**Kick-off: folding crop-spraying hexacopter drone**

Spraying contractors need to treat small, steep or wet fields that a tractor can't enter. We want to sell them a six-rotor electric drone that a crew of two carries on a pickup. We are a components maker with our own lines and toolroom, and plan 8,000 aircraft a year. It is a middle-priced product: tooling may pay its way, but exotic parts may not.

What it must do:

- Carry 20 litres (20 kg) of spray liquid.
- Hover for ten minutes on one charge with 15 kg of liquid aboard.
- Spray at least 4 L/min at 3 bar, over a swath of about 4 m from 2 m above the crop.
- Weigh no more than 31 kg with its battery and an empty tank, so that two people can lift it.
- Fold by hand, without tools, into 1.7 x 0.75 x 0.85 m.
- Let one person lift out tank and battery without tools. The full tank must stay seated and tight when a gust or landing throws it upward at 2 g net.
- Survive a 4 g landing with a full tank.
- Follow its track to 0.1 m, hold its height over the crop and sense obstacles all round.

What it must live with:

- Farm chemicals, rain, dust, sun and a daily hosing. Electronics are to be sealed to IP67.
- The contractors' chargers, which are for 14-cell lithium packs of 51.8 V nominal.
- Field repair: a crew should be able to change blades and nozzle tips, and the workshop should reach every electronic board without taking the frame apart.

Processes, materials and suppliers are open. Please come back with a layout, the sums behind it, and a plain list of what is met and what still needs a test.

**Design reasoning**

**1. Loads first**

The pieces drawn weigh 28.1 kg; leads, hoses and the boards' components add about 1. So I allow 29.1 kg for the aircraft with battery, and it takes off at 49.1 kg, or 482 N. Each rotor then carries 80 N in hover. For control and gusts I want 132 N from each: 6 x 132 = 792 N, 1.6 times the weight. One rotor at full thrust is the load case for arms and frame. A 4 g landing puts 482 N on each leg. A full tank thrown up at 2 g net, plus about 30 N from its coupling's springs, pulls with 21.5 x 19.6 + 30 = 451 N.

**2. Propellers as large as the pattern allows**

Hover power falls as the disc grows. With 838 mm propellers and 15 kg of liquid, the ideal power is about 3.2 kW; I budget 5.5 kW from the battery. An 18 Ah, 51.8 V pack holds 932 Wh, and 95 % of that lasts 9.7 minutes, short of the ten asked. Propellers of 762 mm would need a tenth more power and leave 8.8. Neighbouring shafts stand 868 and 873 apart, which leaves at least 30 mm between discs, seen from above.

**3. Two levels, so that the arms fold over each other**

With all arms on one level, each folded pod, 132 wide, would have to lie beside another arm's tube. That adds 66 + 19 = 85 a side and takes the width to about 800 mm. Instead the front arms stand 128 higher. A rear motor's stack reaches 103.5 above its arm's axis and the front tube's underside is at 109, so it passes with 5.5 to spare.

The side arms fold 113°: rear ones forward, then front ones back above them. The end arms fold 70° down. With the rear arms' blades laid ahead, the package is about 1,470 x 630 x 749. Sprung clips hold the side arms.

**4. A hinge that hand force can lock**

Full thrust bends a side arm's split with 132 N x 0.635 m = 84 N m, before the arm's own weight is taken off. An over-centre latch would put that on a small hook and wear loose. I use a union sleeve with an M55 x 3 thread. Its cone draws the joint shut and its long tail bore splints it: over about 55 mm the moment becomes a couple of 1.5 kN. So hand-tight is enough. An O-ring drags on the sleeve against loosening.

The tube is 7075, 38 x 1.2. At the pin's holes, just inside the hinge tip, it sees 132 x 580 / 1,060 mm³ = 72 MPa; fatigue at their edges is still to be worked out. It weighs 0.25 kg, so a carbon tube would save little for its price.

**5. Closed nylon frame**

Plates and spacers would leave the wiring open to spray. Two PA6-GF30 shells, together 50 deep with 3.6 walls, form a closed beam and duct. They meet in a bonded lap seam. Sixteen M5 bolts clamp on steel sleeves, so that the nylon doesn't creep under preload.

**6. Direct drive**

A gearbox would add seals and wear. A 100 x 15 outrunner of 75 rpm/V gives 0.127 N m/A.

| | Needed | Available |
|---|---|---|
| Full-tank hover | 80 N x 7.7 m/s / 0.73 at 2,500 rpm = 3.2 N m | 3.5 N m at 28 A |
| 132 N thrust | about 5.3 N m | 6 N m at 47 A |
| Battery connector | 6 x 47 = 282 A | 300 A peak |

The 0.73 is an estimate: torque and heat in hover must be measured. Two 6001 bearings carry the lift. Each blade pulls outward with 2.1 kN; two hub plates load its 8 mm screw in double shear, 2,100 / 100 mm² = 21 MPa. The nylon round it sees 2,100 / 147 = 14 MPa before notch and bending, and needs a fatigue sum. The speed controller sits in the finned motor mount, in the downwash, potted in silicone.

**7. Spray released under the rotors**

Nozzles on the skids would spray outside the downwash. Four bars hang 265 below the side arms, each with one nozzle under the motor and one 280 inboard. The holder's neck keeps the bar's end 23 from the nozzle: at 17, the cap's grip would meet the holder after about 60° of its quarter turn. Eight size 015 tips pass about 0.59 L/min each at 3 bar, 4.7 in all. One large pump would be simpler, but its failure stops everything. Four bought diaphragm pumps of 1.5 L/min feed one arm each, through a four-channel flow meter on the pressure side.

**8. Tank and battery drop in**

The tank sits over the rotor centre, so trim changes little as it empties. Its floor falls 8° to the outlet. Gravity alone won't hold it: the coupling's seal opens after 3.5 mm of lift. Two quarter-turn latches on the rails, in line with the outlet, reach 11 into grooves in its sides, with 225 N on each. I estimate 2 mm of lift at that load. Full, the tank weighs 21.5 kg, too much to lift by its smooth sides, so two handles are welded to its top, one for each hand. Outside, they take none of its thin volume.

The battery slides between ribs onto a blade connector behind the tank, under two smaller latches. Its live contacts are recessed.

**9. Sensing and wiring**

A scanning radar hangs under the tank; two RTK antennas stand on the front corners. Power and signal leads run inside frame and tubes and cross each hinge in a braided sleeve. Loose turns in the tube give 60 mm of slack where a side arm's fold takes 42, and 30 where an end arm's takes 27. Hoses are clipped outside, where a leak shows. All three deck boards face outward under covers. The lamp boards' backs would lie bare in the drained pods, so they are coated with silicone over their soldered leads. A sealed plug parts each of these leads in the keel's nose, where about 40 is free ahead of the arm tube. Silicone and plugs aren't in the model yet.

**10. Making it**

- Shells, covers, blades, sleeves and clamps: injection moulded, with draft and even walls. Sleeve threads are turned afterwards.
- Hinge parts, motor mounts, bases, bells and leg sockets: die-cast A380, machined only at fits, faces, screw holes and threads.
- Tank: blow-moulded HDPE, with grooves along the mould's pull; neck, feet, bosses and handles are welded on.
- Hub plates, 96,000 a year: stamped, pivot holes reamed.
- Pump bracket, one per aircraft: laser-cut and bent, with a welded web.
- Arms, bars and gear: sawn and drilled tube.
- Bought: stators, magnet rings, bearings, pumps, flow meter, nozzles, radar, camera, antennas, cells, connectors, seals and fasteners.

**11. Assembly and service**

1. Weld legs to skids; add clamps, sockets, braces and radar.
2. Screw the gear to the lower shell from below.
3. Build each arm: hinge, tube, sleeve, pod and, on the side arms, spray bar.
4. Lay arms and harness in the lower shell; bond and bolt on the upper.
5. Fit pumps, boards, covers and antennas.
6. Fit the battery, then all latches. Drop in the tank with its latches open and turn them shut.
7. Fit the blades last.

With the battery out, taking off a cover reaches each deck board. Two screws free a pod cover, and the gear unscrews from below.

**12. Check against the brief**

- 20 litres: 20.1 by calculation, to the filler's lip. Thin; to be measured on first mouldings.
- Ten minutes: missed. 9.7 calculated, with 95 % of the charge used and so no real reserve. A flat pack drops the aircraft, so it must land with a fifth left, which leaves 8.1 minutes. Packs like this one hold 171 Wh/kg. One of 23 Ah holds 1,191 Wh, but with its own weight the aircraft needs 5,810 W x 1/6 h / 0.8 = 1,210 Wh. One of 24 Ah would do, but brings the aircraft to 31.1 kg, and its case, 89 deeper, would meet a bolt on the rear brace. Weight must first come off elsewhere, or denser cells be found; then case, power and loads have to be worked out again.
- 4 L/min at 3 bar: the tips pass 4.7 if each pump still gives 1.2 at that pressure. To be tested.
- 4 m swath: to be tested.
- 31 kg: met, 29.1.
- Folded size: met, about 1.47 x 0.63 x 0.75 m against 1.7 x 0.75 x 0.85, without tools. Blades need loose ties on the road.
- Tank and battery out by hand: met for the battery and the empty tank. A full tank weighs 21.5 kg and has two handles; lifting it by them is to be tested. Tightness in the 2 g jolt: to be tested.
- 4 g landing: the skid sees 482 N x 135 mm / 753 mm³ = 86 MPa at its weld, against about 110. Landing on two shoes doubles that to 173: missed on slopes. The skids need a stronger tube. Legs, sockets and frame: to be drop-tested.
- Track and obstacle sensing: to be tested.
- Height over the crop: missed. The radar scans level, so a downward altimeter must be added.
- Chemicals and sun: not shown. Solvents can crack the PC lenses and PC-ABS battery case; soak and sunlight tests must clear each plastic, or another replace it.
- IP67: to be tested, the lamp boards' silicone and plugs included; the radar cover relies on one O-ring.
- 14-cell chargers: met in cells and voltage; a lead to the battery's blade connector is still needed.
- Blades, deck and lamp boards within reach: met; one screw frees a blade, four a deck cover, two a pod cover.
- Battery's protection board within reach: missed. The lid is welded, and must be screwed and sealed instead.
- Speed controllers within reach: missed. They are potted in and change only with their mounts, whose leads run unbroken into the frame. Sealed plugs in the pod must part these leads, so that mount and controller change as one; room for the plugs is to be checked, cooling and tightness to be tested.
- Nozzle tips within reach: met. The cap's grip reaches 17 from its axis and the holder's neck stays slim until 17.5, so the grip makes its quarter turn with 1.6 to spare.
- Middle price: not costed; due before release.

Weak spots still open: a nylon frame is less stiff than carbon, and the battery case may feel its twist when one rotor pulls fully; this must be worked out against the guides' 0.3 play. Folding clearance is small: 0.05 play in a hinge's 20 mm bush takes about 1.7 of the 5.5, and wear must be measured.

**13. Changes before release**

The model that follows still has the 18 Ah pack and controllers without plugs. Both changes, the skids, altimeter, battery lid and open sums hold up its release. Until then it may fly on trial only if it lands on level ground with a fifth of its charge left and, until the handles are tested, its tank is filled in place.

design.py (build123d, millimetres) builds the pieces and their assembly, and ends with product, the parts list, where each made piece names the folder of its shop programs. Its other words: bodies: what moves as one, the first standing still; joins: how the copies of a body hold; joints: a tree, each at 0 in the pose drawn; stops: copies that meet at the end of a range; followers: pushed along until they touch; cables: drawn only; order: each copy with the way it comes from, and how far; show: about six seconds of the product at work; bends: pressed aside as the other moves; limbs: a latch, tab or flap that bends as part of its piece; carries: the load of its use; yearly: how many are made in a year; spec: the ratings, loads, sizes and flows of such a product; drives: what moves each axis; tools: tool points with their payload; balances: it walks, flies, swims or balances. Part 1 of 4:

FILE: design.py
"""Folding crop-spraying hexacopter with a 20 litre tank. The nose points to -y."""
from functools import cache
from math import asin, atan, cos, degrees, pi, radians, sin, sqrt, tan

from build123d import *


# Rotor pattern. Arms 1 to 6: front, front right, rear right, rear, rear left, front left.
SIDE_X, SIDE_Y, END_Y = 835, 434, 687
Z_FRONT, Z_REAR = 594, 466  # arm axes: a rear motor passes under a front arm as it folds
SWEEP = 21
SIDE_ARM, END_ARM = 635, 380  # motor axis to the split of the hinge
SIDE_FOLD, END_FOLD, END_ROLL = 113, 70, 75  # fold angles
ROTOR_POSE = (-98, 0, 160, 100, 0, -76)

TUBE_D, TUBE_WALL, TUBE_PAST = 38, 1.2, 8
WIRE_PORT_X, WIRE_PORT_D = -165, 22

# Fold hinge: z runs out along the arm from the split, the pin lies toward +x
PIN_X, PIN_Z, PIN_D, PIN_LENGTH = 32, -36, 8, 35
BUSH_D, BUSH_LENGTH, TONGUE_W, FORK_GAP, FORK_W = 10, 20, 17, 20.2, 35
BRAKE_D, BRAKE_T = 19, 2  # two rubber washers, squeezed 20 % in the fork, brake the fold with about 6 N m
KNUCKLE_R, STOP_GAP, STOP_FLAT = 9.5, 10, 8
COLLAR_Z, COLLAR_D, TONGUE_X = -50, 57, (12.5, 24)
SHANK_D, SHANK_LENGTH, SHANK_BORE = 38, 50, 31
SHANK_FILLET = 2  # between shank and collar; it lies in a chamfer of the frame's mouth, bedded in sealant
ROOT_BOLTS, MOUTH_SADDLE = (-69, -92), -58.5
LOCK_D, LOCK_PITCH, LOCK_THREAD_Z, LOCK_BLANK_Z, LOCK_TURNS = 55, 3, -19, -22, 6  # M55 x 3, a union thread with five turns engaged
TIP_LENGTH, TIP_FLOOR, TIP_BORE, TIP_TAIL_D, TIP_WAY = 62, 5, 38.2, 45.2, 24
DOWEL_Z, DOWEL_D = 55, 4
TIP_FLANGE, TIP_FLANGE_D = 6, 51.2  # behind it lies the sleeve's 45 degree seat
LOCK_RING, LOCK_RING_Z, LOCK_GROOVE = (42, 1.5), 40, (42.9, 2)  # O-ring: bore, cord; its groove: diameter, width
SLEEVE_Z, SLEEVE_BORE, SLEEVE_THREAD_Z, SLEEVE_RIBS = (-17, 48), (51.8, 45.3), 3, 16  # the thread runs on one turn past the root's face

# Motor pod: origin on the arm's axis under the motor, x outward
POD_D, POD_SEAM, POD_TOP, POD_ROOF, POD_FLOOR = 132, 22, 44, 3, 7
MOUNT_WALL, COVER_WALL = 2, 1.8
TUB_X, TUB_W, TUB_TOP, TUB_ROOF, FIN_TOP = -190, 46, 37, 34.5, 42
FIN_GUARD, FIN_GUARD_TOP = 32, 45
CLAMP_X, DROP_X, CLAMP_Y, CLAMP_GAP = -19, -92, 26, 2
CAP_LENGTH, CAP_WALL, CAP_EAR, LID_FOOT = 32, 3, 4, -0.7  # the caps' ears close 0.3 before they seat
COVER_SCREW = (19, 45)
AIR_SLOT_R, KEEL_DRAIN_X, KEEL_DRAIN_D = (38, 61), 25, 4
DAM_X, DAM_Z, POTTING_Z = -53, 26, 26.5  # the tub is filled upside down, to just under the dam's edge
PHASE_X, PHASE_SLOT, PHASE_PITCH, PHASE_D, PHASE_Z = -42, (20, 8), 5, 3, 24.2
KEEL_Z, KEEL_NOSE = -47, (62, 40)
LENS_Z, LENS_SIZE, LENS_WINDOW = -18, (46, 20), (42, 16)
LAMP_BOARD = (38, 12, 1.0)
ESC_X, ESC_BOARD, ESC_PAD = -120, (128, 38, 1.6), 1
ESC_HOLES = ((-59.5, 14.5), (59.5, -14.5))

# Motor: z from the top of the mount
MOTOR_D, MOTOR_PCD, MOTOR_PILOT = 108, 48, 34
BEARING_BORE, BEARING_D, BEARING_W, BEARING_Z = 12, 28, 8, (-2, 19)  # 6001
STATOR_D, STATOR_BORE, STATOR_Z, STATOR_H = 100, 64, 10, 15  # the pivot screws' tips run 2 above it
BASE_D, BASE_FLANGE, BASE_END, BASE_TOP, BASE_LIP_D = 104, 2.5, -5.5, 29, 24
CIRCLIP_D, CIRCLIP_Z, CIRCLIP_GROOVE = 29.4, -3.35, 1.3  # DIN 472, 28
BELL_D, BELL_SPIGOT, BELL_Z, BELL_RIM, BELL_TOP, BELL_NOSE_D = 110, 105, 28, 34, 42, 16.5
BELL_PRESS = 0.09  # the steel magnet ring is still 0.04 tight at -20 C, and tighter when hot
SHAFT_HEAD_D, SHAFT_HEAD, SHAFT_END, SHAFT_THREAD = 16, 3, -14.5, 10
SHAFT_D, JOURNAL_Z, SHAFT_SEAT_D, SHAFT_SEAT_Z = 11.99, -3, 12.05, 27.6
BEARING_SPAN = BEARING_Z[1] - BEARING_Z[0] - BEARING_W
OUTER_SPACER, INNER_SPACER, NUT_SPACER = (27, 1.5, BEARING_SPAN), (16, 1.9, BEARING_SPAN), (16, 1.9, 4.5)  # diameter, wall, length

# Propeller, 33 x 9 inch
PROP_R, PROP_PITCH, CAMBER = 419, 229, 0.06  # 80 N at 2,500 rpm in loaded hover, 132 N at 3,200
PIVOT_R, PIVOT_D, PIVOT_SHOULDER, PIVOT_THREAD, PIVOT_SEAT = 32, 8, 16, 11, 4  # ISO 7379, its shoulder let into the bell
BLADE_ROOT, BLADE_ROOT_W, HUB_PLATE, BLADE_WASHER = 5.3, 36, 2.5, 0.5
HUB_HOLE, HUB_PILOT = 8.05, 16.3
HUB_SCREW_R, HUB_SPACER = 15, (9, 2, BLADE_ROOT + 2 * BLADE_WASHER)
HUB_OUTLINE = ((47, 12), (0, 23), (-47, 12), (-47, -12), (0, -23), (47, -12))
HUB_CORNER = 12
BLADE_ROWS = (  # radius, chord, thickness, share of the pitch angle
    (44, 32, 4.8, 0), (58, 36, 5, 0.12), (85, 50, 5, 0.6), (115, 67, 5, 0.95), (150, 76, 4.9, 1), (195, 72, 4.6, 1),
    (245, 65, 4.2, 1), (295, 56, 3.6, 1), (345, 47, 3, 1), (385, 38, 2.5, 1), (408, 28, 2.1, 1), (PROP_R, 16, 1.7, 1))

# Spray bars
DROP, DROP_D, BAR_D, SPRAY_WALL = 265, 22, 20, 1
NOZZLE_X, NOZZLE_NECK = (0, -280), 23  # the neck stays slim until the cap's grip, 17 long, has room to turn
DROP_TOP, DROP_BOLT, TEE_SEAT, TEE_BOLT, TEE_TAB = -23, -44, 13, 30, 21
HOSE_CLIP_X, HOSE_R = (-265, -490), 25
HOSE_D, BRANCH_D, SUCTION_D = 8, 6, 12
CROSS_HOLE, SPRAY_SOCKET_D = 4.2, 28

FRAME_HALF, FRAME_WALL, FRAME_EDGE, FRAME_DRAFT = 25, 3.6, 6, 2
SEAM_LAP, SEAM_SKIN, SEAM_GLUE, SEAM_DRAFT = 6, 1.6, 0.6, 1  # the lower shell's lip lies in a rebate of the upper one, in gap-filling adhesive
BOLT_SLEEVE, BOLT_BOSS, ROOT_WASHER = (5.2, 7), 13, (5.3, 15, 1.2)
SHELL_PILOT, SHELL_PILOT_Z = 3.3, 12  # holes of the thread-forming screws, and where they end
RAIL_X, SLOPE_Y = 200, (-76, 70)
TANK_WELL, BATTERY_WELL = (260, -88, 82), (242, 104, 185)  # width, from y, to y
DECK_FRONT_Y, DECK_REAR_Y, NOSE_Y = -166, 221, -179
DECK_FLANGE, DECK_CUP, DECK_WALL, DECK_DRAFT = (236, 58), (210, 52), 2.2, 3
FRONT_H, HUMP_H, HUMP_W, REAR_H, NOSE_H = 30, 43, 92, 52, 103
DECK_SCREWS = [(x, y) for x in (-112, 112) for y in (-19, 19)]
DECK_BOARD, DECK_POST = (168, 42, 2.0), 9
DECK_HOLES = [(x, y) for x in (-70, 70) for y in (-16, 16)]
DECK_WINDOW_X, DECK_WINDOW = 89, (26, 40)
GASKET, GASKET_FITTED, GASKET_HOLE = 2, 1.3, 8  # foam, squeezed 35 % down to posts on the frame
SOCKET_SIZE, SOCKET_OPENING, SOCKET_HOLES = (60, 20), (64, 24), [(x, y) for x in (-18, 18) for y in (-16, 16)]
SOCKET_EAR, POWER_BLADE, PLUG_PROUD, FACE_SEAL, FACE_SEAL_FITTED = 3, (12, 2, 18), 1, 3, 2
GUIDE_X, GUIDE_Y, GUIDE_H, GUIDE_PLAY = 90, 20, 15, 0.3  # ribs in the battery's well
RTK_X, RTK_Y, RTK_BASE_H, RTK_EAR = 167, -171, 24, 31
RTK_PORT = (154, -159)
CLIP_X, CLIP_Y, CLIP_W, CLIP_SCREW = 180, 124, 24, 7
CLIP_WALL, CLIP_GRIP, CLIP_LIP, CLIP_FLARE, CLIP_ROOTS = 3.5, 6, 13, 25, (240, 195)  # the ring leaves the stalk at these angles
SHELL_BOLTS = [(x, y) for x in (-146, 146) for y in (-96, 93)]
LEAD_PORT_Y, LEAD_PORT_D, LEAD_D, COAX_D = -143, 9, 3, 1.4
LEAD_CLIP_Z, LEAD_R = (420, 250), 13
ARM_WIRES = ((3.6, -7, 7), (3.6, 7, 7), (3, 7, -7), (COAX_D, -7, -7))  # diameter, y and z of plus, minus, signal lead and aerial in an arm
BRAID_D, BRAID = 11, (-42, 36)  # braided sleeve round them, from and to along the hinge; folded, it lies in the fork's slot

# Sockets and pads on the boards
ESC_INLETS, ESC_PHASES, ESC_LAMP, LAMP_LEAD_D = ((-41.5, 4.5), (-41.5, -4.5), (-51, 0)), [(x, 6.5) for x in (5, 22, 39)], (58, 13), 2
FUSE_X, ARM_COLUMNS, TRUNK_X, SIGNAL_PORT = 38.5, (52.4, 59.6), 70, (0, -16)
ARM_PORTS = ((-1, -13), (1, 13), (1, 0), (1, -13), (-1, 0), (-1, 13))  # a socket in an end of a board: which end, y
POLE_X, POLE_D, DATA_POLE_D = 18, 6.5, 2
PUMP_PORTS, RADAR_PORT, SENSOR_PORT = ((-1, 13), (-1, -13), (1, -13), (1, 13)), (-1, 13), (58, 6)
RADIO_PORTS, GNSS_PORTS, NOSE_PORTS = ((60, 15), (60, 5)), ((60, -5), (60, -15)), ((0, 16), (-28, 16), (28, 16))

# Landing gear
SKID_X, SKID_Z, SKID_D, SKID_WALL, SKID_LENGTH, GEAR_Y = 256, 14, 22, 3, 620, 25
LEG_D, LEG_SPAN, SPLAY, GEAR_WALL = 20, 162, 10, 1.5
LEG_TOP = {-1: 500, 1: Z_REAR - FRAME_HALF}  # front and rear seats on the frame
LEG_SEAT, LEG_BOLT, SOCKET_D, SOCKET_LENGTH, SOCKET_FLANGE, SOCKET_SCREW = 9, 36, 28, 52, 7, 26
INSERT_D, INSERT_LENGTH, INSERT_BOSS = 7.1, 9.5, 13
BRACE_Z, BRACE_D, BRACE_SEAT, BRACE_BOLT, BRACE_SOCKET = 199, 16, 14, 33, 44
PINCH_X, PINCH_EAR, BRACE_PAD, BRACE_WALL, BRACE_GAP, RIM_DRAFT = -19, 4.5, 11.5, 3, 1, 3
BRIDGE_W, BRIDGE_H, BRIDGE_PAST = 30, 15, 12

# Radar
RADAR_D, RADAR_H, RADAR_LID, RADAR_BOLT = 146, 122, 18, 18
RADOME_WALL, RADOME_DRAFT, RADOME_GAP, RADOME_LEAD_IN, RADAR_SPIGOT = 2, 1.5, 0.2, 0.6, 17
RADAR_RING, RADAR_RING_Z, RADAR_GROOVE = (136, 3), -RADAR_LID - 12, (136.7, 4)  # O-ring below the cover's screws: bore, cord; its groove: diameter, width

# Tank: z from its floor; it holds 20 litres up to the filler's lip
TANK_Z, TANK_WALL, TANK_EDGE = 245, 2.4, 9
TANK_X, TANK_HEAD_X, TANK_TOP = 128, 162, 460
TANK_Y, TANK_HEAD_Y = (-85, 79), (-135, 102)
SUMP_X, FLOOR_FALL = 24, 8  # the floor falls to a channel that carries the outlet
FOOT_X, FOOT_Y, FOOT_Z, FOOT_SIZE = 100, (-60, 54), -35, (36, 32)
TANK_PANEL, TANK_PANEL_X, TANK_PANEL_Z, TANK_PANEL_DEPTH = (56, 230), (-64, 0, 64), 185, 5
TANK_HANDLE, TANK_HANDLE_T, TANK_HANDLE_FOOT, TANK_HANDLE_Y = (120, 28, 44), 8, (26, 36), (-90, 74)  # leaves 36 of height for a gloved hand
NECK_AT, NECK_TILT, NECK_D, NECK_H = (-117, -62, 440), 28, 72, 12
FILLER_D, FILLER_PITCH, FILLER_THREAD, FILLER_H, FILLER_BORE = 80, 3, (8, 20), 28.4, 66
OUTLET_AT, LEVEL_AT, TANK_PORT = (0, -22), (0, 38), 25
PORT_THREAD, PORT_PITCH, PORT_BOSS, PORT_HEX = 20, 1.5, 9, 28  # M20 x 1.5
STEM_D, STEM_END, FUNNEL_D, FUNNEL_Z, COUPLING_PORT = 14, -32, 28, -16, 17  # the funnel finds the stem within 9 each way
FLAT_SEAL, FLAT_SEAL_FITTED = 2, 1.6

# Tank latches: a turn button on each rail, in line with the outlet, reaches into a groove of the tank
HOLD_X, HOLD_Y, HOLD_Z = 150, OUTLET_AT[1], 595  # the pivot; its pad is level with the groove's ledge
HOLD_NOSE, HOLD_TAIL, HOLD_W, HOLD_H, HOLD_FLOOR, HOLD_RIB = 33, 22, 28, 12, 4, 3
HOLD_RAMP, HOLD_RAMP_ANGLE, HOLD_NOSE_ANGLE, HOLD_DETENT_R = 2, 18, 18, 16
HOLD_PAD, HOLD_PAD_X, HOLD_PAD_DRAFT = (37, 39), HOLD_X + 4, 2
GROOVE_DEPTH, GROOVE_H, GROOVE_ROOF, GROOVE_EDGE, GROOVE_ROOT = 15, 7, 30, 5, 3

# Pumps
PUMP_X, PUMP_Y, PUMP_Z, PUMP_SCREW = (-108, -36, 36, 108), -125, 432, 24
BRACKET_X, BRACKET_W, BRACKET_T, BRACKET_FLANGE, BRACKET_SCREW = 143, 60, 3, 21, (157.5, 14)
BRACKET_STRAP = 42
WEB_T, WEB_LIP, WEB_TOP, WEB_WING = 2, 20, 110, (20, 8)
SUCTION_Z, SUCTION_TEE = 312, 16
METER_Y, METER_SCREW, METER_X, METER_ROW = -112, 122, (-94, -22, 22, 94), 9

# Battery: z from the top of its case
BATTERY_Z, BATTERY_Y, BATTERY_CUP, BATTERY_DEPTH, BATTERY_WALL, BATTERY_DRAFT = 553, 144.5, (238, 77), 252, 2.5, 0.7
BATTERY_LID, BATTERY_LID_Y, BATTERY_LID_H = (272, 142), 32, 36
LATCH_X, LATCH_POST, LATCH_H, LATCH_NOSE, BATTERY_FOOT = 145, 8, 7.5, 20, 3
LATCH_W, LATCH_TAIL, LATCH_STOP, LATCH_STOP_D, DETENT_R, DETENT_H = 9, 16, 13, 4, 6, 0.3
WAVE_GAP, LATCH_LIFT = 0.7, 0.4  # room for a wave washer, and the lift at which that lies flat
HANDLE_SPAN, HANDLE_H, HANDLE_D, HANDLE_R = 120, 46, 10, 22
HANDLE_Y, BUTTON_AT = 15, (70, 60)  # the handle lies between the cells' weight and the plug's drag

PITCH = {3: 0.5, 4: 0.7, 5: 0.8, 6: 1.0}
CLEAR = {3: 3.4, 4: 4.5, 5: 5.5}
UP, DOWN, ALONG_X, ALONG_Y = (0, 0, 1), (0, 0, -1), (1, 0, 0), (0, 1, 0)
BOTH = (-1, 1)
CUT = Mode.SUBTRACT

# Places of the six arms
ARMS, SIDE_ARMS, END_ARMS = range(6), (1, 2, 4, 5), (0, 3)
ROTOR_AT = [(0, -END_Y, Z_FRONT), (SIDE_X, -SIDE_Y, Z_FRONT), (SIDE_X, SIDE_Y, Z_REAR),
            (0, END_Y, Z_REAR), (-SIDE_X, SIDE_Y, Z_REAR), (-SIDE_X, -SIDE_Y, Z_FRONT)]
HEADING = (-90, -SWEEP, SWEEP, 90, 180 - SWEEP, 180 + SWEEP)
ROLL = (-END_ROLL, 0, 180, -END_ROLL, 0, 180)
REACH = [SIDE_ARM if i in SIDE_ARMS else END_ARM for i in ARMS]
POD = [Pos(ROTOR_AT[i]) * Rot(0, 0, HEADING[i]) for i in ARMS]
HINGE = [POD[i] * Pos(-REACH[i], 0, 0) * Rot(ROLL[i], 0, 0) * Plane.YZ.location for i in ARMS]
KEEL_SLOPE = degrees(atan((KEEL_NOSE[0] - KEEL_NOSE[1]) / (POD_SEAM - KEEL_Z)))
LENS_SEAT = Pos(KEEL_NOSE[1] + (LENS_Z - KEEL_Z) * tan(radians(KEEL_SLOPE)), 0, LENS_Z) * Rot(0, 90 + KEEL_SLOPE, 0)
NECK = Pos(NECK_AT) * Rot(0, -NECK_TILT, 0)


def spot(place, x=0, y=0, z=0):
    return (place * Pos(x, y, z)).position


def way(place, x, y, z):
    return spot(place, x, y, z) - spot(place)


def leg_point(sx, sy, z):
    """The axis of the leg on side sx and at end sy, at the height z."""
    lean = (z - SKID_Z) * tan(radians(SPLAY))
    return Vector(sx * (SKID_X - lean), GEAR_Y + sy * (LEG_SPAN - lean), z)


def leg_place(sx, sy, z, toward):
    axis = (leg_point(sx, sy, z + 1) - leg_point(sx, sy, z)).normalized()
    return Plane(leg_point(sx, sy, z), Vector(toward) - axis * axis.dot(Vector(toward)), axis).location


def leg_length(sy):
    return (leg_point(1, sy, LEG_TOP[sy]) - leg_point(1, sy, SKID_Z)).length - LEG_SEAT


LEG_LEAN = degrees(asin(tan(radians(SPLAY)) / sqrt(1 + 2 * tan(radians(SPLAY)) ** 2)))  # off square to skid and brace
BRACE_HALF = leg_point(1, 1, BRACE_Z).X - BRACE_SEAT
BRACE_Y = leg_point(1, 1, BRACE_Z).Y - GEAR_Y
BRIDGE_Z = BRACE_Z - BRACE_D / 2 - BRIDGE_H / 2


# ---------------------------------------------------------------- features
def level(z, x=0, y=0):
    return Plane((x, y, z), ALONG_X, UP)


def outline(points, radius=0, plane=Plane.XY, inset=0):
    """A sketch through the points, with round corners, drawn in by inset."""
    points = list(points)
    if sum(a[0] * b[1] - a[1] * b[0] for a, b in zip(points, points[1:] + points[:1])) < 0:
        points.reverse()
    with BuildSketch(plane) as sketch:
        Polygon(*points, align=None)
        if radius:
            fillet(sketch.vertices(), radius)
        if inset:
            offset(amount=-inset, kind=Kind.INTERSECTION)
    return sketch.sketch


def oblong(length, width, radius, plane=Plane.XY, inset=0):
    with BuildSketch(plane) as sketch:
        RectangleRounded(length - 2 * inset, width - 2 * inset, radius - inset)
    return sketch.sketch


def mirrored(half):
    """An outline that is symmetric about its first axis, from its upper half."""
    return [*half, *[(a, -b) for a, b in reversed(half)]]


def spun(profile, mode=Mode.ADD, place=Location()):
    """Revolves (radius, z) points about the z axis of the place."""
    axes = Plane(place)
    revolve(outline(profile, plane=Plane(axes.origin, axes.x_dir, -axes.y_dir)), Axis(axes.origin, axes.z_dir), mode=mode)


def bosses(points, along, d, length, draft=0, mode=Mode.ADD):
    """Round bosses from the points; draft narrows them on their way."""
    with Locations(*[Plane(point, z_dir=along).location for point in points]):
        if draft:
            Cone(d / 2, d / 2 - length * tan(radians(draft)), length, align=(Align.CENTER, Align.CENTER, Align.MIN), mode=mode)
        else:
            Cylinder(d / 2, length, align=(Align.CENTER, Align.CENTER, Align.MIN), mode=mode)


def holes(points, along, d, depth, draft=0):
    bosses(points, along, d, depth, draft, CUT)


def cross_holes(points, along, d, length=80):
    holes([Vector(point) - Vector(along) * (length / 2) for point in points], along, d, length)


def tapped_holes(points, along, size, depth):
    """Blind threads; the tap drill runs three pitches further."""
    holes(points, along, size, depth)
    holes(points, along, size - PITCH[size], depth + 3 * PITCH[size])


def circle_of(count, radius, z, start=0):
    return [(radius * cos(a), radius * sin(a), z) for a in (radians(start + k * 360 / count) for k in range(count))]


# ---------------------------------------------------------------- frame
def frame_plan():
    """The frame seen from above: a front and a rear beam with three arm mouths each, and two rails."""
    outer, inner = (spot(HINGE[2], x, 0, COLLAR_Z) for x in (-33, 33))
    mouth = spot(HINGE[3], 0, 0, COLLAR_Z).Y
    half = [(34, -mouth), (52, -outer.Y - 3), (outer.X, -outer.Y), (inner.X, -inner.Y), (RAIL_X, -125),
            (RAIL_X, 125), (inner.X, inner.Y), (outer.X, outer.Y), (128, mouth)]
    return half + [(-x, y) for x, y in reversed(half)]


@cache
def frame_slab(inset):
    """Half of the frame's depth, still flat and solid, drawn in by inset."""
    with BuildPart() as slab:
        extrude(outline(frame_plan(), 9, inset=inset), FRAME_HALF - inset, taper=FRAME_DRAFT)
        flare = FRAME_HALF * tan(radians(FRAME_DRAFT))
        for width, y0, y1 in (TANK_WELL, BATTERY_WELL):
            well = extrude(oblong(width, y1 - y0, 8, level(0, 0, (y0 + y1) / 2), -inset - flare), FRAME_HALF, taper=FRAME_DRAFT, mode=Mode.PRIVATE)
            add(well.mirror(Plane.XY.offset(FRAME_HALF / 2)), mode=CUT)
        fillet(slab.faces().sort_by(Axis.Z)[-1].edges(), FRAME_EDGE - inset)
    return slab.part


def seam_band(play):
    """The lip along all walls of the seam, or with play its rebate; it stops short of the arm mouths."""
    outer, inner = SEAM_SKIN + SEAM_GLUE - play, FRAME_WALL + play
    with BuildPart() as band:
        with BuildSketch():
            add(outline(frame_plan(), 9, inset=outer))
            add(outline(frame_plan(), 9, inset=inner), mode=CUT)
            for width, y0, y1 in (TANK_WELL, BATTERY_WELL):
                for margin, mode in ((inner, Mode.ADD), (outer, CUT)):
                    add(oblong(width, y1 - y0, 8, level(0, 0, (y0 + y1) / 2), -margin), mode=mode)
            for i in ARMS:
                add(oblong(12, SHANK_D + 5 - 2 * play, 1, Plane(flat_spot(HINGE[i], COLLAR_Z), way(POD[i], *ALONG_X), UP)), mode=CUT)
        extrude(amount=SEAM_LAP - SEAM_GLUE + play, dir=UP, taper=SEAM_DRAFT)
    return band.part


def battery_guides():
    """Eight ribs that lead the battery in and take its side loads, which spares the blades."""
    width, y0, y1 = BATTERY_WELL
    inset = (BATTERY_Z - Z_REAR) * tan(radians(BATTERY_DRAFT)) - GUIDE_PLAY
    with BuildPart() as ribs:
        for sx in BOTH:
            for sy in BOTH:
                extrude(oblong(3, 8, 0.6, level(0, sx * GUIDE_X, BATTERY_Y + sy * ((y1 - y0) / 2 - 2.2))), 21, taper=0.7)
                extrude(oblong(8, 3, 0.6, level(0, sx * (width / 2 - 2.2), BATTERY_Y + sy * GUIDE_Y)), 21, taper=0.7)
        extrude(oblong(*BATTERY_CUP, 9, level(0, 0, BATTERY_Y), inset), GUIDE_H, taper=-BATTERY_DRAFT, mode=CUT)
        extrude(oblong(*BATTERY_CUP, 9, level(GUIDE_H, 0, BATTERY_Y), inset - GUIDE_H * tan(radians(BATTERY_DRAFT))), 7, taper=-38, mode=CUT)
    return ribs.part


def detents(angles, z, x=0, y=0, mode=Mode.ADD, radius=DETENT_R):
    bosses([(x + radius * cos(radians(a)), y + radius * sin(radians(a)), z) for a in angles], UP, 2.2, DETENT_H, 60, mode)


def stepped(flat):
    """Lifts the front beam above the rear one and slopes the rails between them. z = 0 is the rear arms' level."""
    rise = Z_FRONT - Z_REAR
    with BuildPart() as frame:
        front = flat.split(Plane.XZ.offset(-SLOPE_Y[0]), Keep.TOP).translate((0, 0, rise))
        add([front, flat.split(Plane.XZ.offset(-SLOPE_Y[1]), Keep.BOTTOM)])
        slope = Vector(0, SLOPE_Y[1] - SLOPE_Y[0], -rise)
        extrude(front.faces().filter_by(Plane.XZ).group_by(Axis.Y)[-1], slope.length, dir=slope.normalized())
    return frame.part


def leg_pads(inset):
    """The two hollow pads that bring the front legs' seats down from the sloping rails."""
    with BuildPart() as pads:
        for sx in BOTH:
            seat = leg_point(sx, -1, LEG_TOP[-1])
            extrude(oblong(40, 76, 10, level(seat.Z - Z_REAR + inset, seat.X, seat.Y), inset), 80, taper=-3)
        slope = Vector(0, Z_FRONT - Z_REAR, SLOPE_Y[1] - SLOPE_Y[0])
        split(bisect_by=Plane((0, SLOPE_Y[1], -FRAME_HALF + 2 + 2 * inset), z_dir=slope), keep=Keep.BOTTOM)
        split(bisect_by=level(Z_FRONT - Z_REAR - FRAME_HALF + 2 + 2 * inset), keep=Keep.BOTTOM)
    return pads.part


def rail_top(depth):
    """The sloping top of the rails, lowered by depth."""
    return Plane((0, SLOPE_Y[1], FRAME_HALF - depth), z_dir=(0, Z_FRONT - Z_REAR, SLOPE_Y[1] - SLOPE_Y[0]))


def latch_pads(inset):
    """The two pads that give the tank's latches a level seat on the sloping rails"""
    with BuildPart() as pads:
        for sx in BOTH:
            seat = Plane((sx * HOLD_PAD_X, HOLD_Y, HOLD_Z - Z_REAR - inset), ALONG_X, DOWN)
            extrude(oblong(*HOLD_PAD, 6, seat, inset), 60, taper=-HOLD_PAD_DRAFT)
        split(bisect_by=rail_top(2 + 2 * inset), keep=Keep.TOP)
    return pads.part


def latch_seats():
    """Each pad is hollow, with a rib along the rail; it carries the latch's pivot, its stop peg and two pips"""
    top, beside = HOLD_Z - Z_REAR, (HOLD_W + LATCH_STOP_D) / 2
    with BuildPart() as rooms:
        add(latch_pads(FRAME_WALL))
        split(bisect_by=rail_top(FRAME_WALL + 1), keep=Keep.TOP)
        for sx in BOTH:
            extrude(oblong(2.8, 60, 1, Plane((sx * HOLD_X, HOLD_Y, top), ALONG_X, DOWN)), 50, taper=0.6, mode=CUT)
            holes([(sx * HOLD_X, HOLD_Y, top)], DOWN, 8.8, 11, 1)
    add(latch_pads(0))
    add(rooms.part, mode=CUT)
    for sx in BOTH:
        bosses([(sx * HOLD_X, HOLD_Y, top)], UP, LATCH_POST + 0.1, HOLD_FLOOR + WAVE_GAP, 0.6)
        holes([(sx * HOLD_X, HOLD_Y, top + HOLD_FLOOR + WAVE_GAP)], DOWN, SHELL_PILOT, 13)
        bosses([(sx * (HOLD_X + beside), HOLD_Y + beside, top)], UP, LATCH_STOP_D + 0.1, HOLD_FLOOR + 1, 1)
        detents((90 - 90 * sx, 270), top, sx * HOLD_X, HOLD_Y, radius=HOLD_DETENT_R)


def flat_spot(place, z, height=0):
    point = spot(place, 0, 0, z)
    return Vector(point.X, point.Y, height)


# Each frame bolt is drawn up on a steel sleeve, so the nylon carries no preload to creep under.
FRAME_BOLTS = [tuple(flat_spot(HINGE[i], z))[:2] for i in ARMS for z in ROOT_BOLTS] + SHELL_BOLTS
SIDE_ROOT_BOLTS = [FRAME_BOLTS[2 * i + k] for i in SIDE_ARMS for k in range(2)]  # the thrust prises at these: they have large washers
LEG_SCREWS = [leg_point(sx, sy, LEG_TOP[sy]) + (0, k * SOCKET_SCREW, 0) for sx in BOTH for sy in BOTH for k in BOTH]
DECKS = {1: (DECK_FRONT_Y, DECK_REAR_Y), -1: (NOSE_Y,)}
LEAD_PORTS = [(x, LEAD_PORT_Y) for x in (*PUMP_X, 72, -132, 132)]


def clip_place(sx, side):
    """Clips stand on the rear beam (side 1) and hang under the front one, square to the folded arm."""
    z = Z_REAR + FRAME_HALF if side > 0 else Z_FRONT - FRAME_HALF
    toe = radians(SIDE_FOLD - SWEEP - 90)
    return Plane((sx * CLIP_X, side * CLIP_Y, z), (sx * cos(toe), side * sin(toe), 0), (0, 0, side)).location


def shell_screws(side):
    """Where thread-forming screws enter the shell from outside."""
    points = [(x, deck + y) for deck in DECKS[side] for x, y in DECK_SCREWS]
    points += [tuple(spot(clip_place(sx, side), 0, k * CLIP_SCREW))[:2] for sx in BOTH for k in BOTH]
    if side > 0:
        return points + [(sx * RTK_X, RTK_Y + k * RTK_EAR) for sx in BOTH for k in BOTH]
    points += [(sx * BRACKET_SCREW[0], PUMP_Y + k * BRACKET_SCREW[1]) for sx in BOTH for k in BOTH]
    return points + [(sx * METER_SCREW, METER_Y) for sx in BOTH]


def frame_shell(side):
    """The upper (1) or lower (-1) shell."""
    roof = FRAME_HALF - FRAME_WALL
    with BuildPart() as inside:
        for i in ARMS:  # three saddles for each arm root
            for z in (MOUTH_SADDLE, *ROOT_BOLTS):
                across = Plane(flat_spot(HINGE[i], z), way(POD[i], 0, 1, 0), UP)
                extrude(oblong(130 if i in SIDE_ARMS else 104, 2.6, 1, across), roof + 1, taper=-0.8)
        extrude(oblong(100, 2.2, 1, level(0, 0, -135)), roof + 1, taper=-0.8)  # rib beside the tank's seat
        add(frame_slab(FRAME_WALL / 2), mode=Mode.INTERSECT)
    with BuildPart() as flat:
        add(frame_slab(0))
        add(frame_slab(FRAME_WALL), mode=CUT)
        add([inside.part, battery_guides()])
        bosses([(x, y, roof + 1) for x, y in FRAME_BOLTS], DOWN, BOLT_BOSS, roof + 1, 0.8)
        bosses([(x, y, roof + 1) for x, y in shell_screws(side)], DOWN, 8.6, 9, 1)
        posts = [(x, deck + y) for deck in DECKS[side] for x, y in DECK_HOLES + SOCKET_HOLES * (deck == DECK_REAR_Y)]
        bosses([(x, y, FRAME_HALF) for x, y in posts], UP, 6.6, DECK_POST, 1)
        holes([(x, y, FRAME_HALF + DECK_POST) for x, y in posts], DOWN, 2.3, DECK_POST + 0.5)
        bosses([(x, deck + y, FRAME_HALF) for deck in DECKS[side] for x, y in DECK_SCREWS], UP, GASKET_HOLE - 0.5, GASKET_FITTED, 3)
        holes([(x, y, SHELL_PILOT_Z) for x, y in shell_screws(side)], UP, SHELL_PILOT, 15)
        if side > 0:  # pivots of the battery's latches
            bosses([(sx * LATCH_X, BATTERY_Y, roof + 1) for sx in BOTH], DOWN, 7, 4.5, 1)
            bosses([(sx * LATCH_X, BATTERY_Y, FRAME_HALF) for sx in BOTH], UP, LATCH_POST + 0.1, LATCH_H + WAVE_GAP, 0.6)
            holes([(sx * LATCH_X, BATTERY_Y, FRAME_HALF + LATCH_H + WAVE_GAP) for sx in BOTH], DOWN, 3.3, 13)
            beside = (LATCH_W + LATCH_STOP_D) / 2 - 0.1  # the latch's tail turns between two pegs
            for sx in BOTH:
                bosses([(sx * (LATCH_X + x), BATTERY_Y + sx * y, FRAME_HALF) for x, y in ((LATCH_STOP, -beside), (-beside, LATCH_STOP))], UP, LATCH_STOP_D, LATCH_H, 1)
                detents((90, 270), FRAME_HALF, sx * LATCH_X, BATTERY_Y)
            add(seam_band(SEAM_GLUE), mode=CUT)
        else:
            add(seam_band(0).mirror(Plane.XY))
        holes([(x, y, 0) for x, y in FRAME_BOLTS], UP, BOLT_SLEEVE[1] + 0.65, FRAME_HALF, 0.6)
        for i in ARMS:
            holes([flat_spot(HINGE[i], COLLAR_Z - SHANK_LENGTH - 1)], way(POD[i], 1, 0, 0), SHANK_D, SHANK_LENGTH + 4)
            holes([flat_spot(HINGE[i], COLLAR_Z - SHANK_FILLET)], way(POD[i], 1, 0, 0), SHANK_D, SHANK_FILLET + 1, -45)
        for deck in DECKS[side]:
            for sx in BOTH:
                extrude(oblong(*DECK_WINDOW, 4, level(roof - 0.5, sx * DECK_WINDOW_X, deck)), FRAME_WALL + 1, taper=1, mode=CUT)
        ports = [(sx * RTK_PORT[0], RTK_PORT[1]) for sx in BOTH] if side > 0 else LEAD_PORTS
        holes([(x, y, roof - 0.5) for x, y in ports], UP, LEAD_PORT_D, FRAME_WALL + 1, 1)
    with BuildPart() as shell:
        add(stepped(flat.part.solid() if side > 0 else flat.part.solid().mirror(Plane.XY)))
        if side < 0:
            add(leg_pads(0))
            add(leg_pads(FRAME_WALL), mode=CUT)
            seats = [point - (0, 0, Z_REAR) for point in LEG_SCREWS]
            bosses([seat + UP for seat in seats], UP, INSERT_BOSS, INSERT_LENGTH - 1, 1)
            holes(seats, UP, INSERT_D - 0.08, INSERT_LENGTH)
        else:
            latch_seats()
    return shell.part


def make_upper_shell():
    return frame_shell(1)


def make_lower_shell():
    return frame_shell(-1)


def deck_flange():
    extrude(oblong(*DECK_FLANGE, 6), DECK_WALL + 0.4)
    holes([(x, y, 0) for x, y in DECK_SCREWS], UP, CLEAR[4], 4)


def deck_body(height, inset, length=DECK_CUP[0]):
    with BuildPart() as body:
        extrude(oblong(length, DECK_CUP[1], 11, inset=inset), height - inset, taper=DECK_DRAFT)
        chamfer(body.faces().sort_by(Axis.Z)[-1].edges(), 6 - 0.6 * inset - 0.3 * bool(inset))
    return body.part


def front_body(inset):
    with BuildPart() as body:
        add([deck_body(FRONT_H, inset), deck_body(HUMP_H, inset, HUMP_W)])
    return body.part


def front_face(draft):
    """The front wall of a cover: y runs away from the frame."""
    return Plane((0, -DECK_CUP[1] / 2, 0), ALONG_X, (0, -cos(radians(draft)), sin(radians(draft))))


def windows(openings):
    for place, size in openings:
        extrude(oblong(*size, 2, Plane(place).offset(-DECK_WALL - 0.2)), 4, taper=-3, mode=CUT)


COVER_VENTS = [(front_face(DECK_DRAFT).location * Pos(x, up), size) for x, up, size in ((0, 28, (62, 13)), (-70, 18, (42, 7)), (70, 18, (42, 7)))]


def make_front_cover():
    with BuildPart() as cover:
        deck_flange()
        add(front_body(0))
        add(front_body(DECK_WALL), mode=CUT)
        windows(COVER_VENTS)
    return cover.part


def make_rear_cover():
    with BuildPart() as cover:
        deck_flange()
        add(deck_body(REAR_H, 0))
        add(deck_body(REAR_H, DECK_WALL), mode=CUT)
        extrude(oblong(*SOCKET_OPENING, 5, level(REAR_H - DECK_WALL)), DECK_WALL, mode=CUT)
    return cover.part


def make_gasket():
    with BuildPart() as gasket:
        extrude(oblong(*DECK_FLANGE, 6), GASKET)
        extrude(oblong(*DECK_CUP, 8, inset=DECK_WALL), GASKET, mode=CUT)
        holes([(x, y, 0) for x, y in DECK_SCREWS], UP, GASKET_HOLE, GASKET)
    return gasket.part


NOSE_DRAFT, NOSE_FLAT, NOSE_BROW, NOSE_CHIN = 1.5, 74, 22, 85
PROW_W, PROW_H, PROW_Z = 112, 1.2, (25, 67)
NOSE_FACE = front_face(NOSE_DRAFT)
CAMERA_AT, CAMERA_SIZE, CAMERA_H = (0, 77), (58, 12), 34
HEADLAMP_AT, HEADLAMP_SIZE = (48, 75), (24, 11)
VENT_AT, VENT_SIZE = (0, 20), (116, 5)


def on_nose(x, down):
    return NOSE_FACE.location * Pos(x, down)


NOSE_WINDOWS = [(on_nose(*CAMERA_AT), CAMERA_SIZE), (on_nose(*VENT_AT), VENT_SIZE),
                *[(on_nose(sx * HEADLAMP_AT[0], HEADLAMP_AT[1]) * Rot(0, 0, -sx * 10), HEADLAMP_SIZE) for sx in BOTH],
                *[(on_nose(sx * 75, 12) * Rot(0, 0, -sx * 13), (28, VENT_SIZE[1])) for sx in BOTH]]


def nose_body(inset):
    """A full brow round the board, and faceted cheeks and a chin below it."""
    x, y = DECK_CUP[0] / 2, DECK_CUP[1] / 2
    with BuildPart() as body:
        extrude(outline([(-x, y), (x, y), (x, -4), (NOSE_FLAT, -y), (-NOSE_FLAT, -y), (-x, -4)], 13, inset=inset), NOSE_H - inset, taper=NOSE_DRAFT)
        chamfer(body.faces().sort_by(Axis.Z)[-1].edges(), 8 - 0.6 * inset)
        split(bisect_by=Plane(spot(on_nose(0, NOSE_CHIN)), z_dir=(0, -1, 1.2)).offset(-inset), keep=Keep.BOTTOM)
        extrude(oblong(*DECK_CUP, 13, inset=inset), NOSE_BROW - inset, taper=NOSE_DRAFT)
    return body.part


def make_nose_housing():
    """The red avionics housing; z points down from the frame."""
    with BuildPart() as nose:
        deck_flange()
        add(nose_body(0))
        add(nose_body(DECK_WALL), mode=CUT)
        prow = Plane(on_nose(0, PROW_Z[1]) * Rot(90, 0, 0))
        extrude(outline([(-PROW_W / 2, -0.1), (PROW_W / 2, -0.1), (0, PROW_H)], plane=prow), PROW_Z[1] - PROW_Z[0])  # the crease down its face
        windows(NOSE_WINDOWS)
    return nose.part


def antenna_base_body(inset):
    with BuildPart() as body:
        spun([(0, 0), (26.5 - inset, 0), (23 - inset, 17 - inset / 2), (16 - inset / 2, RTK_BASE_H - inset), (0, RTK_BASE_H - inset)])
    return body.part


def make_antenna_base():
    with BuildPart() as base:
        extrude(oblong(13, 2 * RTK_EAR + 12, 6), 2.6)
        add(antenna_base_body(0))
        add(antenna_base_body(DECK_WALL), mode=CUT)
        holes([(0, k * RTK_EAR, 0) for k in BOTH], UP, CLEAR[4], 3)
        holes([(0, 0, RTK_BASE_H)], DOWN, 8.3, 3)
    return base.part


def clip_centre():
    """Where a folded arm's axis crosses its clip."""
    folded = HINGE[1] * Pos(PIN_X, 0, PIN_Z) * Rot(0, SIDE_FOLD, 0) * Pos(-PIN_X, 0, -PIN_Z)
    point = spot(clip_place(1, 1).inverse() * folded)
    return point.X, point.Z


def make_arm_clip():
    """A ramp leads the arm in under the jaw, which springs at under 2 % strain. It lets go at about 20 N; with the hinge's brake that holds 1 g."""
    x, z = clip_centre()
    r, half = TUBE_D / 2 + 0.1, CLIP_W / 2
    lower, upper = [tuple(spot(Pos(x, z) * Rot(0, 0, angle), r + 2))[:2] for angle in CLIP_ROOTS]
    stalk = [(5, 0), (20, 0), lower, upper]

    def lip(k, along, out=0):
        point, throat = spot(Rot(0, 0, CLIP_FLARE), along, out), TUBE_D / 2 - CLIP_GRIP * (k > 0)
        return x + sqrt(r ** 2 - throat ** 2) + point.X, z + k * (throat + point.Y)

    with BuildPart() as profile:
        extrude(outline(stalk), half, taper=1)
        beyond = [tuple(Vector(foot) + (Vector(root) - Vector(foot)) * 1.12)[:2] for foot, root in ((stalk[1], lower), (stalk[0], upper))]
        extrude(outline([*stalk[:2], *beyond], plane=level(1.2), inset=2.4), half, taper=-1, mode=CUT)
        extrude(outline([(-14, 0), (7, 0), (7, CLIP_WALL), (-14, CLIP_WALL)]), half, taper=1)
        extrude(outline([(-13, 3), (7, 3), (26.5, 56)]), 1.2, taper=1)  # gusset
        bosses([(x, z, 0)], UP, 2 * (r + CLIP_WALL), half, 1)
        for k in BOTH:
            extrude(outline([lip(k, 0, -1), lip(k, CLIP_LIP, -1), lip(k, CLIP_LIP, 3), lip(k, 0, 3)], 1), half, taper=1)
        holes([(x, z, 0)], UP, 2 * r, half, -1)
        extrude(outline([lip(-1, -8), lip(-1, 20), lip(1, 20), lip(1, -8)]), half, taper=-1, mode=CUT)  # lead-in
        mirror(about=Plane.XY)
    with BuildPart() as clip:
        add(Plane.XZ * profile.part)
        holes([(0, k * CLIP_SCREW, 0) for k in BOTH], UP, CLEAR[4], 5)
    return clip.part


def make_battery_latch():
    """A quarter-turn button: it rides over two pips of the frame, and clicks down with its nose on the battery's foot"""
    with BuildPart() as latch:
        bosses([(0, 0, LATCH_H)], DOWN, 16, LATCH_H, 1)
        extrude(oblong(LATCH_NOSE + LATCH_TAIL, LATCH_W, 3, Plane(((LATCH_TAIL - LATCH_NOSE) / 2, 0, LATCH_H), ALONG_X, DOWN)), LATCH_H - BATTERY_FOOT, taper=1)
        holes([(0, 0, 0)], UP, LATCH_POST + 0.5, LATCH_H, 0.6)
        detents((0, 90, 180, 270), 0, mode=CUT)
    return latch.part


def make_tank_latch():
    """A quarter-turn button. A ramp under its nose draws the tank home; the tank's pull presses its tail onto the detent"""
    length, middle = HOLD_NOSE + HOLD_TAIL, (HOLD_TAIL - HOLD_NOSE) / 2
    with BuildPart() as latch:
        for along, height in ((UP, HOLD_H - HOLD_RAMP), (DOWN, HOLD_RAMP)):
            extrude(oblong(length, HOLD_W, 5, Plane((middle, 0, HOLD_RAMP), ALONG_X, along)), height, taper=1)
        extrude(oblong(2 * length, HOLD_W - 2 * HOLD_RIB, 1, level(HOLD_FLOOR)), HOLD_H, taper=-1, mode=CUT)  # leaves two ribs, which the fingers grip
        fillet(latch.edges().filter_by(Axis.X).filter_by_position(Axis.Z, HOLD_FLOOR - 0.1, HOLD_FLOOR + 0.1), 1)
        split(bisect_by=Plane(Pos(-HOLD_NOSE, 0, HOLD_FLOOR + 1.2) * Rot(0, -HOLD_NOSE_ANGLE, 0)), keep=Keep.BOTTOM)
        for k in BOTH:
            split(bisect_by=Plane(Pos(0, k * HOLD_W / 2, HOLD_RAMP) * Rot(k * HOLD_RAMP_ANGLE, 0, 0)), keep=Keep.TOP)
        holes([(0, 0, 0)], UP, LATCH_POST + 0.5, HOLD_FLOOR, 0.6)
        holes([(0, 0, 0)], UP, LATCH_POST + 1.5, 1, 45)  # lead-in
        detents((0,), 0, mode=CUT, radius=HOLD_DETENT_R)
    return latch.part


# ---------------------------------------------------------------- arms
def root_way():
    """The wire way through a hinge root."""
    floor = PIN_Z - STOP_GAP
    return [(0, COLLAR_Z - SHANK_LENGTH), (SHANK_BORE / 2 + 0.6, COLLAR_Z - SHANK_LENGTH), (SHANK_BORE / 2 - 0.6, COLLAR_Z),
            (SHANK_BORE / 2, floor), (21.6, floor), (22.4, 0), (0, 0)]


def root_casting(stock=0):
    end = COLLAR_Z - SHANK_LENGTH
    with BuildPart() as root:
        spun([(0, end), (SHANK_D / 2 + stock, end), (SHANK_D / 2 + 2.5 * stock, COLLAR_Z), (COLLAR_D / 2, COLLAR_Z),
              (COLLAR_D / 2 - 0.3, LOCK_BLANK_Z - 0.7), (LOCK_D / 2 + 1.6 * stock, LOCK_BLANK_Z), (LOCK_D / 2 + stock, -2), (LOCK_D / 2 - 2 + stock, 0), (0, 0)])
        fillet(root.edges().filter_by(GeomType.CIRCLE).group_by(Axis.Z)[1].sort_by(SortBy.RADIUS)[0], SHANK_FILLET)
        with BuildPart():  # fork
            extrude(outline([(20, COLLAR_Z), (43, COLLAR_Z), (43, COLLAR_Z + 2.5), (42, PIN_Z + 4), (36, PIN_Z + 10), (20, PIN_Z + 10)], plane=Plane.XZ), FORK_W, both=True)
            extrude(oblong(120, FORK_W + 0.5, 1, level(COLLAR_Z)), 30, taper=1, mode=Mode.INTERSECT)
        spun(root_way(), CUT)
        extrude(oblong(40, FORK_GAP - 6 * stock, 1, level(PIN_Z - STOP_GAP, PIN_X)), 50, taper=-1 if stock else 0, mode=CUT)
    return root.part


def hinge_root(roll):
    """The thread is drawn at its major diameter; the fork's slot runs through it."""
    with BuildPart() as root:
        add(root_casting())
        chamfer(root.edges().group_by(Axis.Z)[0].sort_by(SortBy.LENGTH)[-1], 0.6)
        cross_holes([(PIN_X, 0, PIN_Z)], ALONG_Y, PIN_D - 0.02)
        cross_holes([(0, 0, z) for z in ROOT_BOLTS], root_bolt_way(roll), BOLT_SLEEVE[1] + 0.1)
    return root.part


def root_bolt_way(roll):
    return (-sin(radians(roll)), cos(radians(roll)), 0)

def make_side_hinge_root():
    return hinge_root(0)


def make_end_hinge_root():
    return hinge_root(END_ROLL)


def tongue(fold):
    """Tongue and knuckle; the flat on the knuckle meets the floor of the fork at the fold angle, and bears 50 N at the motor."""
    nose = [spot(Pos(PIN_X, PIN_Z) * Rot(0, 0, fold - 90), *p) for p in ((0, 0), (KNUCKLE_R - 0.8, -1), (STOP_GAP, 2), (STOP_GAP, STOP_FLAT), (0, KNUCKLE_R - 0.8))]
    back, front = TONGUE_X
    with BuildPart() as part:
        extrude(outline([(back, 2), (back, -26), (PIN_X - 7, PIN_Z - 5), (PIN_X + 2, PIN_Z + 8), (front, -19), (front, 2)]), TONGUE_W / 2, taper=1.5)
        extrude(outline([(p.X, p.Y) for p in nose]), TONGUE_W / 2, taper=1.5)
        bosses([(PIN_X, PIN_Z, 0)], UP, 2 * KNUCKLE_R, TONGUE_W / 2, 1.5)
        pocket = [(back + 4, -2), (back + 4, -24.5), (23, -31.5), (26.5, -27), (front - 4, -21), (front - 4, -2)]
        extrude(outline(pocket, 1.2, level(2)), TONGUE_W / 2, taper=-3, mode=CUT)
        mirror(about=Plane.XY)
    return Plane.XZ * part.part


def lock_seat(radius):
    """A point of the cone on which the sleeve draws the tip home."""
    return radius, TIP_FLANGE + TIP_FLANGE_D / 2 - radius


TIP_OUTSIDE = [(TIP_TAIL_D / 2 - 1.5, TIP_LENGTH), (TIP_TAIL_D / 2, TIP_LENGTH - 3), lock_seat(TIP_TAIL_D / 2)]
TIP_INSIDE = [(TIP_BORE / 2 + 0.6, TIP_LENGTH), (TIP_BORE / 2, TIP_LENGTH - 0.6), (TIP_BORE / 2, TIP_FLOOR)]


def tip_casting(fold, stock=0):
    outside = [(r + stock, z + stock * (z == TIP_LENGTH)) for r, z in TIP_OUTSIDE]
    inside = [(TIP_BORE / 2 - stock, TIP_LENGTH + stock), (TIP_BORE / 2 - stock - 0.8, TIP_FLOOR + stock)] if stock else TIP_INSIDE
    with BuildPart() as tip:
        spun([(TIP_WAY / 2, -1), (TIP_FLANGE_D / 2, -1), (TIP_FLANGE_D / 2, TIP_FLANGE + stock), *reversed(outside), *inside, (TIP_WAY / 2 + 0.2, TIP_FLOOR + stock)])
        for k in BOTH:  # as cast, the butting face has stock and draft
            split(bisect_by=Plane((0, 0, -0.8), z_dir=(0, k * tan(radians(1)), 1)), keep=Keep.TOP)
        add(tongue(fold))
        for k in BOTH:
            holes([(PIN_X, 0, PIN_Z)], (0, k, 0), BUSH_D - 4 * stock, TONGUE_W, -3 if stock else 0)
    return tip.part


def hinge_tip(fold):
    with BuildPart() as tip:
        add(tip_casting(fold))
        cross_holes([(0, 0, DOWEL_Z)], ALONG_Y, DOWEL_D - 0.02)
        add(ring(LOCK_GROOVE[0], LOCK_D, LOCK_RING_Z - LOCK_GROOVE[1] / 2, LOCK_RING_Z + LOCK_GROOVE[1] / 2), mode=CUT)
        face = mirrored([(-30, 30), (30, 30), (30, TONGUE_W / 2 + 0.05), (TONGUE_X[0] - 0.2, TONGUE_W / 2 + 0.05)])
        extrude(outline(face), -2, mode=CUT)  # the butting face is milled flat round the tongue
    return tip.part


def make_side_hinge_tip():
    return hinge_tip(SIDE_FOLD)


def make_end_hinge_tip():
    return hinge_tip(END_FOLD)


def sleeve_bore(thread, stock=0):
    """From the mouth: the thread, the cone that pulls on the tip's flange, and the bore that fits its tail."""
    tail = SLEEVE_BORE[1] / 2
    return [(0, SLEEVE_Z[0]), *thread, lock_seat(tail - 3 * stock), (tail - stock, SLEEVE_Z[1]), (0, SLEEVE_Z[1])]


def sleeve_body():
    mouth, end = SLEEVE_Z
    with BuildPart() as sleeve:
        for k in range(SLEEVE_RIBS // 2):  # grip ribs
            extrude(oblong(70, 3, 1, Plane(Rot(0, 0, 360 * (k + 0.5) / SLEEVE_RIBS) * Pos(0, 0, TIP_FLANGE))), 38, taper=0.8)
        spun([(0, TIP_FLANGE), (30.4, TIP_FLANGE), (28, end - 7), (25, end - 4), (0, end - 4)], Mode.INTERSECT)
        spun([(0, mouth), (31.1, mouth), (30.8, 0), (30.4, 7.6), (26.5, 11.5), (26.1, end), (0, end)])
    return sleeve.part


def make_lock_sleeve():
    """A union nut and splint: thread, cone and tail bore take the arm's 70 N m as a couple of 1.3 kN, so hand-tight is enough.

    The O-ring under its tail drags with about 1 N m and keeps it from working loose.
    """
    major, minor = LOCK_D / 2, SLEEVE_BORE[0] / 2
    with BuildPart() as sleeve:
        add(sleeve_body())
        spun(sleeve_bore([(major, SLEEVE_Z[0]), (major, SLEEVE_THREAD_Z), (minor, SLEEVE_THREAD_Z), lock_seat(minor)]), CUT)
    return sleeve.part


def tube(start, along, d, wall, length):
    bosses([start], along, d, length)
    holes([start], along, d - 2 * wall, length)


def dowel_way(roll):
    return (0, sin(radians(roll)), cos(radians(roll)))


def arm_tube(reach, roll):
    with BuildPart() as arm:
        tube((TIP_FLOOR - reach, 0, 0), ALONG_X, TUBE_D, TUBE_WALL, reach - TIP_FLOOR + TUBE_PAST)
        cross_holes([(DOWEL_Z - reach, 0, 0)], dowel_way(roll), DOWEL_D + 0.1)
        holes([(WIRE_PORT_X, 0, 0)], UP, WIRE_PORT_D, TUBE_D)
    return arm.part


def make_side_arm_tube():
    return arm_tube(SIDE_ARM, 0)


def make_end_arm_tube():
    return arm_tube(END_ARM, END_ROLL)


# ---------------------------------------------------------------- motor pods
def tub_plan(z, inset=0, end=-30):
    return oblong(end - TUB_X, TUB_W, 6, level(z, (TUB_X + end) / 2), inset)


def controller_room():
    """The inside of the tub, up to the dam."""
    with BuildPart() as room:
        extrude(tub_plan(POD_SEAM, MOUNT_WALL, DAM_X), TUB_ROOF - POD_SEAM, taper=2)
    return room.part


def air_slots():
    """They lead air from outside the motor's rim to seven windows of its base, and let water out"""
    inner, outer = AIR_SLOT_R
    with BuildPart() as slots:
        for k in range(-3, 4):
            extrude(oblong(outer - inner, PHASE_SLOT[0], 3, Plane(Rot(0, 0, 45 * k) * Pos((inner + outer) / 2, 0, POD_TOP) * Rot(180, 0, 0))), 13, taper=2)
    return slots.part


def mount_body(inset):
    """The guard dish and the controller's tub, as one solid."""
    share = inset / MOUNT_WALL
    with BuildPart() as body:
        spun([(0, POD_SEAM), (POD_D / 2 - inset, POD_SEAM), (POD_D / 2 - 0.5 - inset, 29 - inset / 3),
              (55 - inset / 4, POD_TOP - POD_ROOF * share), (0, POD_TOP - POD_ROOF * share)])
        extrude(tub_plan(POD_SEAM, inset), TUB_TOP - POD_SEAM - (TUB_TOP - TUB_ROOF) * share, taper=2)
    return body.part


ESC_SCREWS = [(ESC_X + x, -y, TUB_ROOF - ESC_PAD) for x, y in ESC_HOLES]
OUTER_CLAMP_SCREWS = [(CLAMP_X, k * CLAMP_Y, LID_FOOT) for k in BOTH]
INNER_CLAMP_SCREWS = [(DROP_X, k * CLAMP_Y, POD_SEAM) for k in BOTH]
COVER_SCREWS = [(COVER_SCREW[0], k * COVER_SCREW[1], POD_FLOOR + COVER_WALL) for k in BOTH]


def mount_casting(stock=0):
    ceiling = POD_TOP - POD_ROOF
    with BuildPart() as dam:  # holds the potting back from the dish
        extrude(oblong(20, TUB_W, 6, level(DAM_Z, DAM_X - 10)), ceiling + 1 - DAM_Z, taper=-1)
        add(mount_body(MOUNT_WALL / 2), mode=Mode.INTERSECT)
        add(controller_room(), mode=CUT)
    with BuildPart() as mount:
        add(mount_body(0))
        for y in (-15, -7.5, 0, 7.5, 15):  # cooling fins
            extrude(oblong(135, 2.2, 1, level(TUB_TOP - 1, -119.5, y)), FIN_TOP - TUB_TOP + 1, taper=3)
        near, far, side = TUB_X + 3, TUB_X + 3 + FIN_GUARD, TUB_W / 2 - 1.5
        guard = mirrored([(near, side), (far, side), (far, side - 2.4), (near + 2.4, side - 2.4)])
        extrude(outline(guard, 1, level(TUB_TOP - 1)), FIN_GUARD_TOP - TUB_TOP + 1, taper=2)  # raised guard round the fins' inner end
        bosses([(x, y, TUB_TOP - 1) for x, y, z in ESC_SCREWS], UP, 11, FIN_TOP - TUB_TOP + 1.5, 3)
        bosses(INNER_CLAMP_SCREWS, UP, 10, 16, 2)
        add(mount_body(MOUNT_WALL), mode=CUT)
        add(air_slots(), mode=CUT)
        add(dam.part)
        bosses(ESC_SCREWS, UP, 6.5, 4, -3)
        extrude(oblong(2, 2 * CLAMP_Y, 0.5, level(CLAMP_GAP, CLAMP_X + 0.2)), ceiling - CLAMP_GAP, taper=-0.8)  # saddle
        bosses(OUTER_CLAMP_SCREWS, UP, 8, ceiling - LID_FOOT, -1)
        bosses(COVER_SCREWS, UP, 6, ceiling - POD_FLOOR - COVER_WALL, -1)
        cross_holes([(CLAMP_X, 0, 0)], ALONG_X, TUBE_D, 20)
        holes([(0, 0, POD_TOP)], DOWN, MOTOR_PILOT + 0.1 - 2 * stock, POD_ROOF, 2 if stock else 0)
        extrude(oblong(*PHASE_SLOT[::-1], 3, level(ceiling, PHASE_X)), POD_ROOF, taper=3, mode=CUT)
    return mount.part


def make_motor_mount():
    with BuildPart() as mount:
        add(mount_casting())
        holes(circle_of(4, MOTOR_PCD / 2, POD_TOP), DOWN, CLEAR[4], POD_ROOF)
        tapped_holes(OUTER_CLAMP_SCREWS + INNER_CLAMP_SCREWS, UP, 4, 10.5)
        tapped_holes(COVER_SCREWS, UP, 3, 7.5)
        tapped_holes(ESC_SCREWS, UP, 3, 5.2)
    return mount.part


ESC_SEAT = Pos(ESC_X, 0, TUB_ROOF - ESC_PAD) * Rot(180, 0, 0)
PHASE_TAILS = [(spot(ESC_SEAT, x, y, ESC_BOARD[2] + PHASE_D / 2), Vector(ESC_X + x + 18, PHASE_PITCH * (1 - n), PHASE_Z)) for n, (x, y) in enumerate(ESC_PHASES)]


def make_potting():
    """Silicone, poured over the controller: it seals the board and grips the soldered leads"""
    with BuildPart() as potting:
        add(controller_room())
        split(bisect_by=level(POTTING_Z), keep=Keep.TOP)
        add([ESC_SEAT * board(ESC_BOARD), ESC_SEAT * Pos(0, 0, -ESC_PAD) * make_thermal_pad()], mode=CUT)
        holes(ESC_SCREWS, UP, 6.6, ESC_PAD)
        holes(ESC_SCREWS, DOWN, 5.7, ESC_BOARD[2] + 1.65)
        for pad, d in (*zip(ESC_INLETS, (d for d, y, z in ARM_WIRES)), (ESC_LAMP, LAMP_LEAD_D + 3)):
            holes([spot(ESC_SEAT, *pad)], DOWN, d, 10)
        for start, end in PHASE_TAILS:
            holes([start], end - start, PHASE_D + 0.2, (end - start).length)
    return potting.part
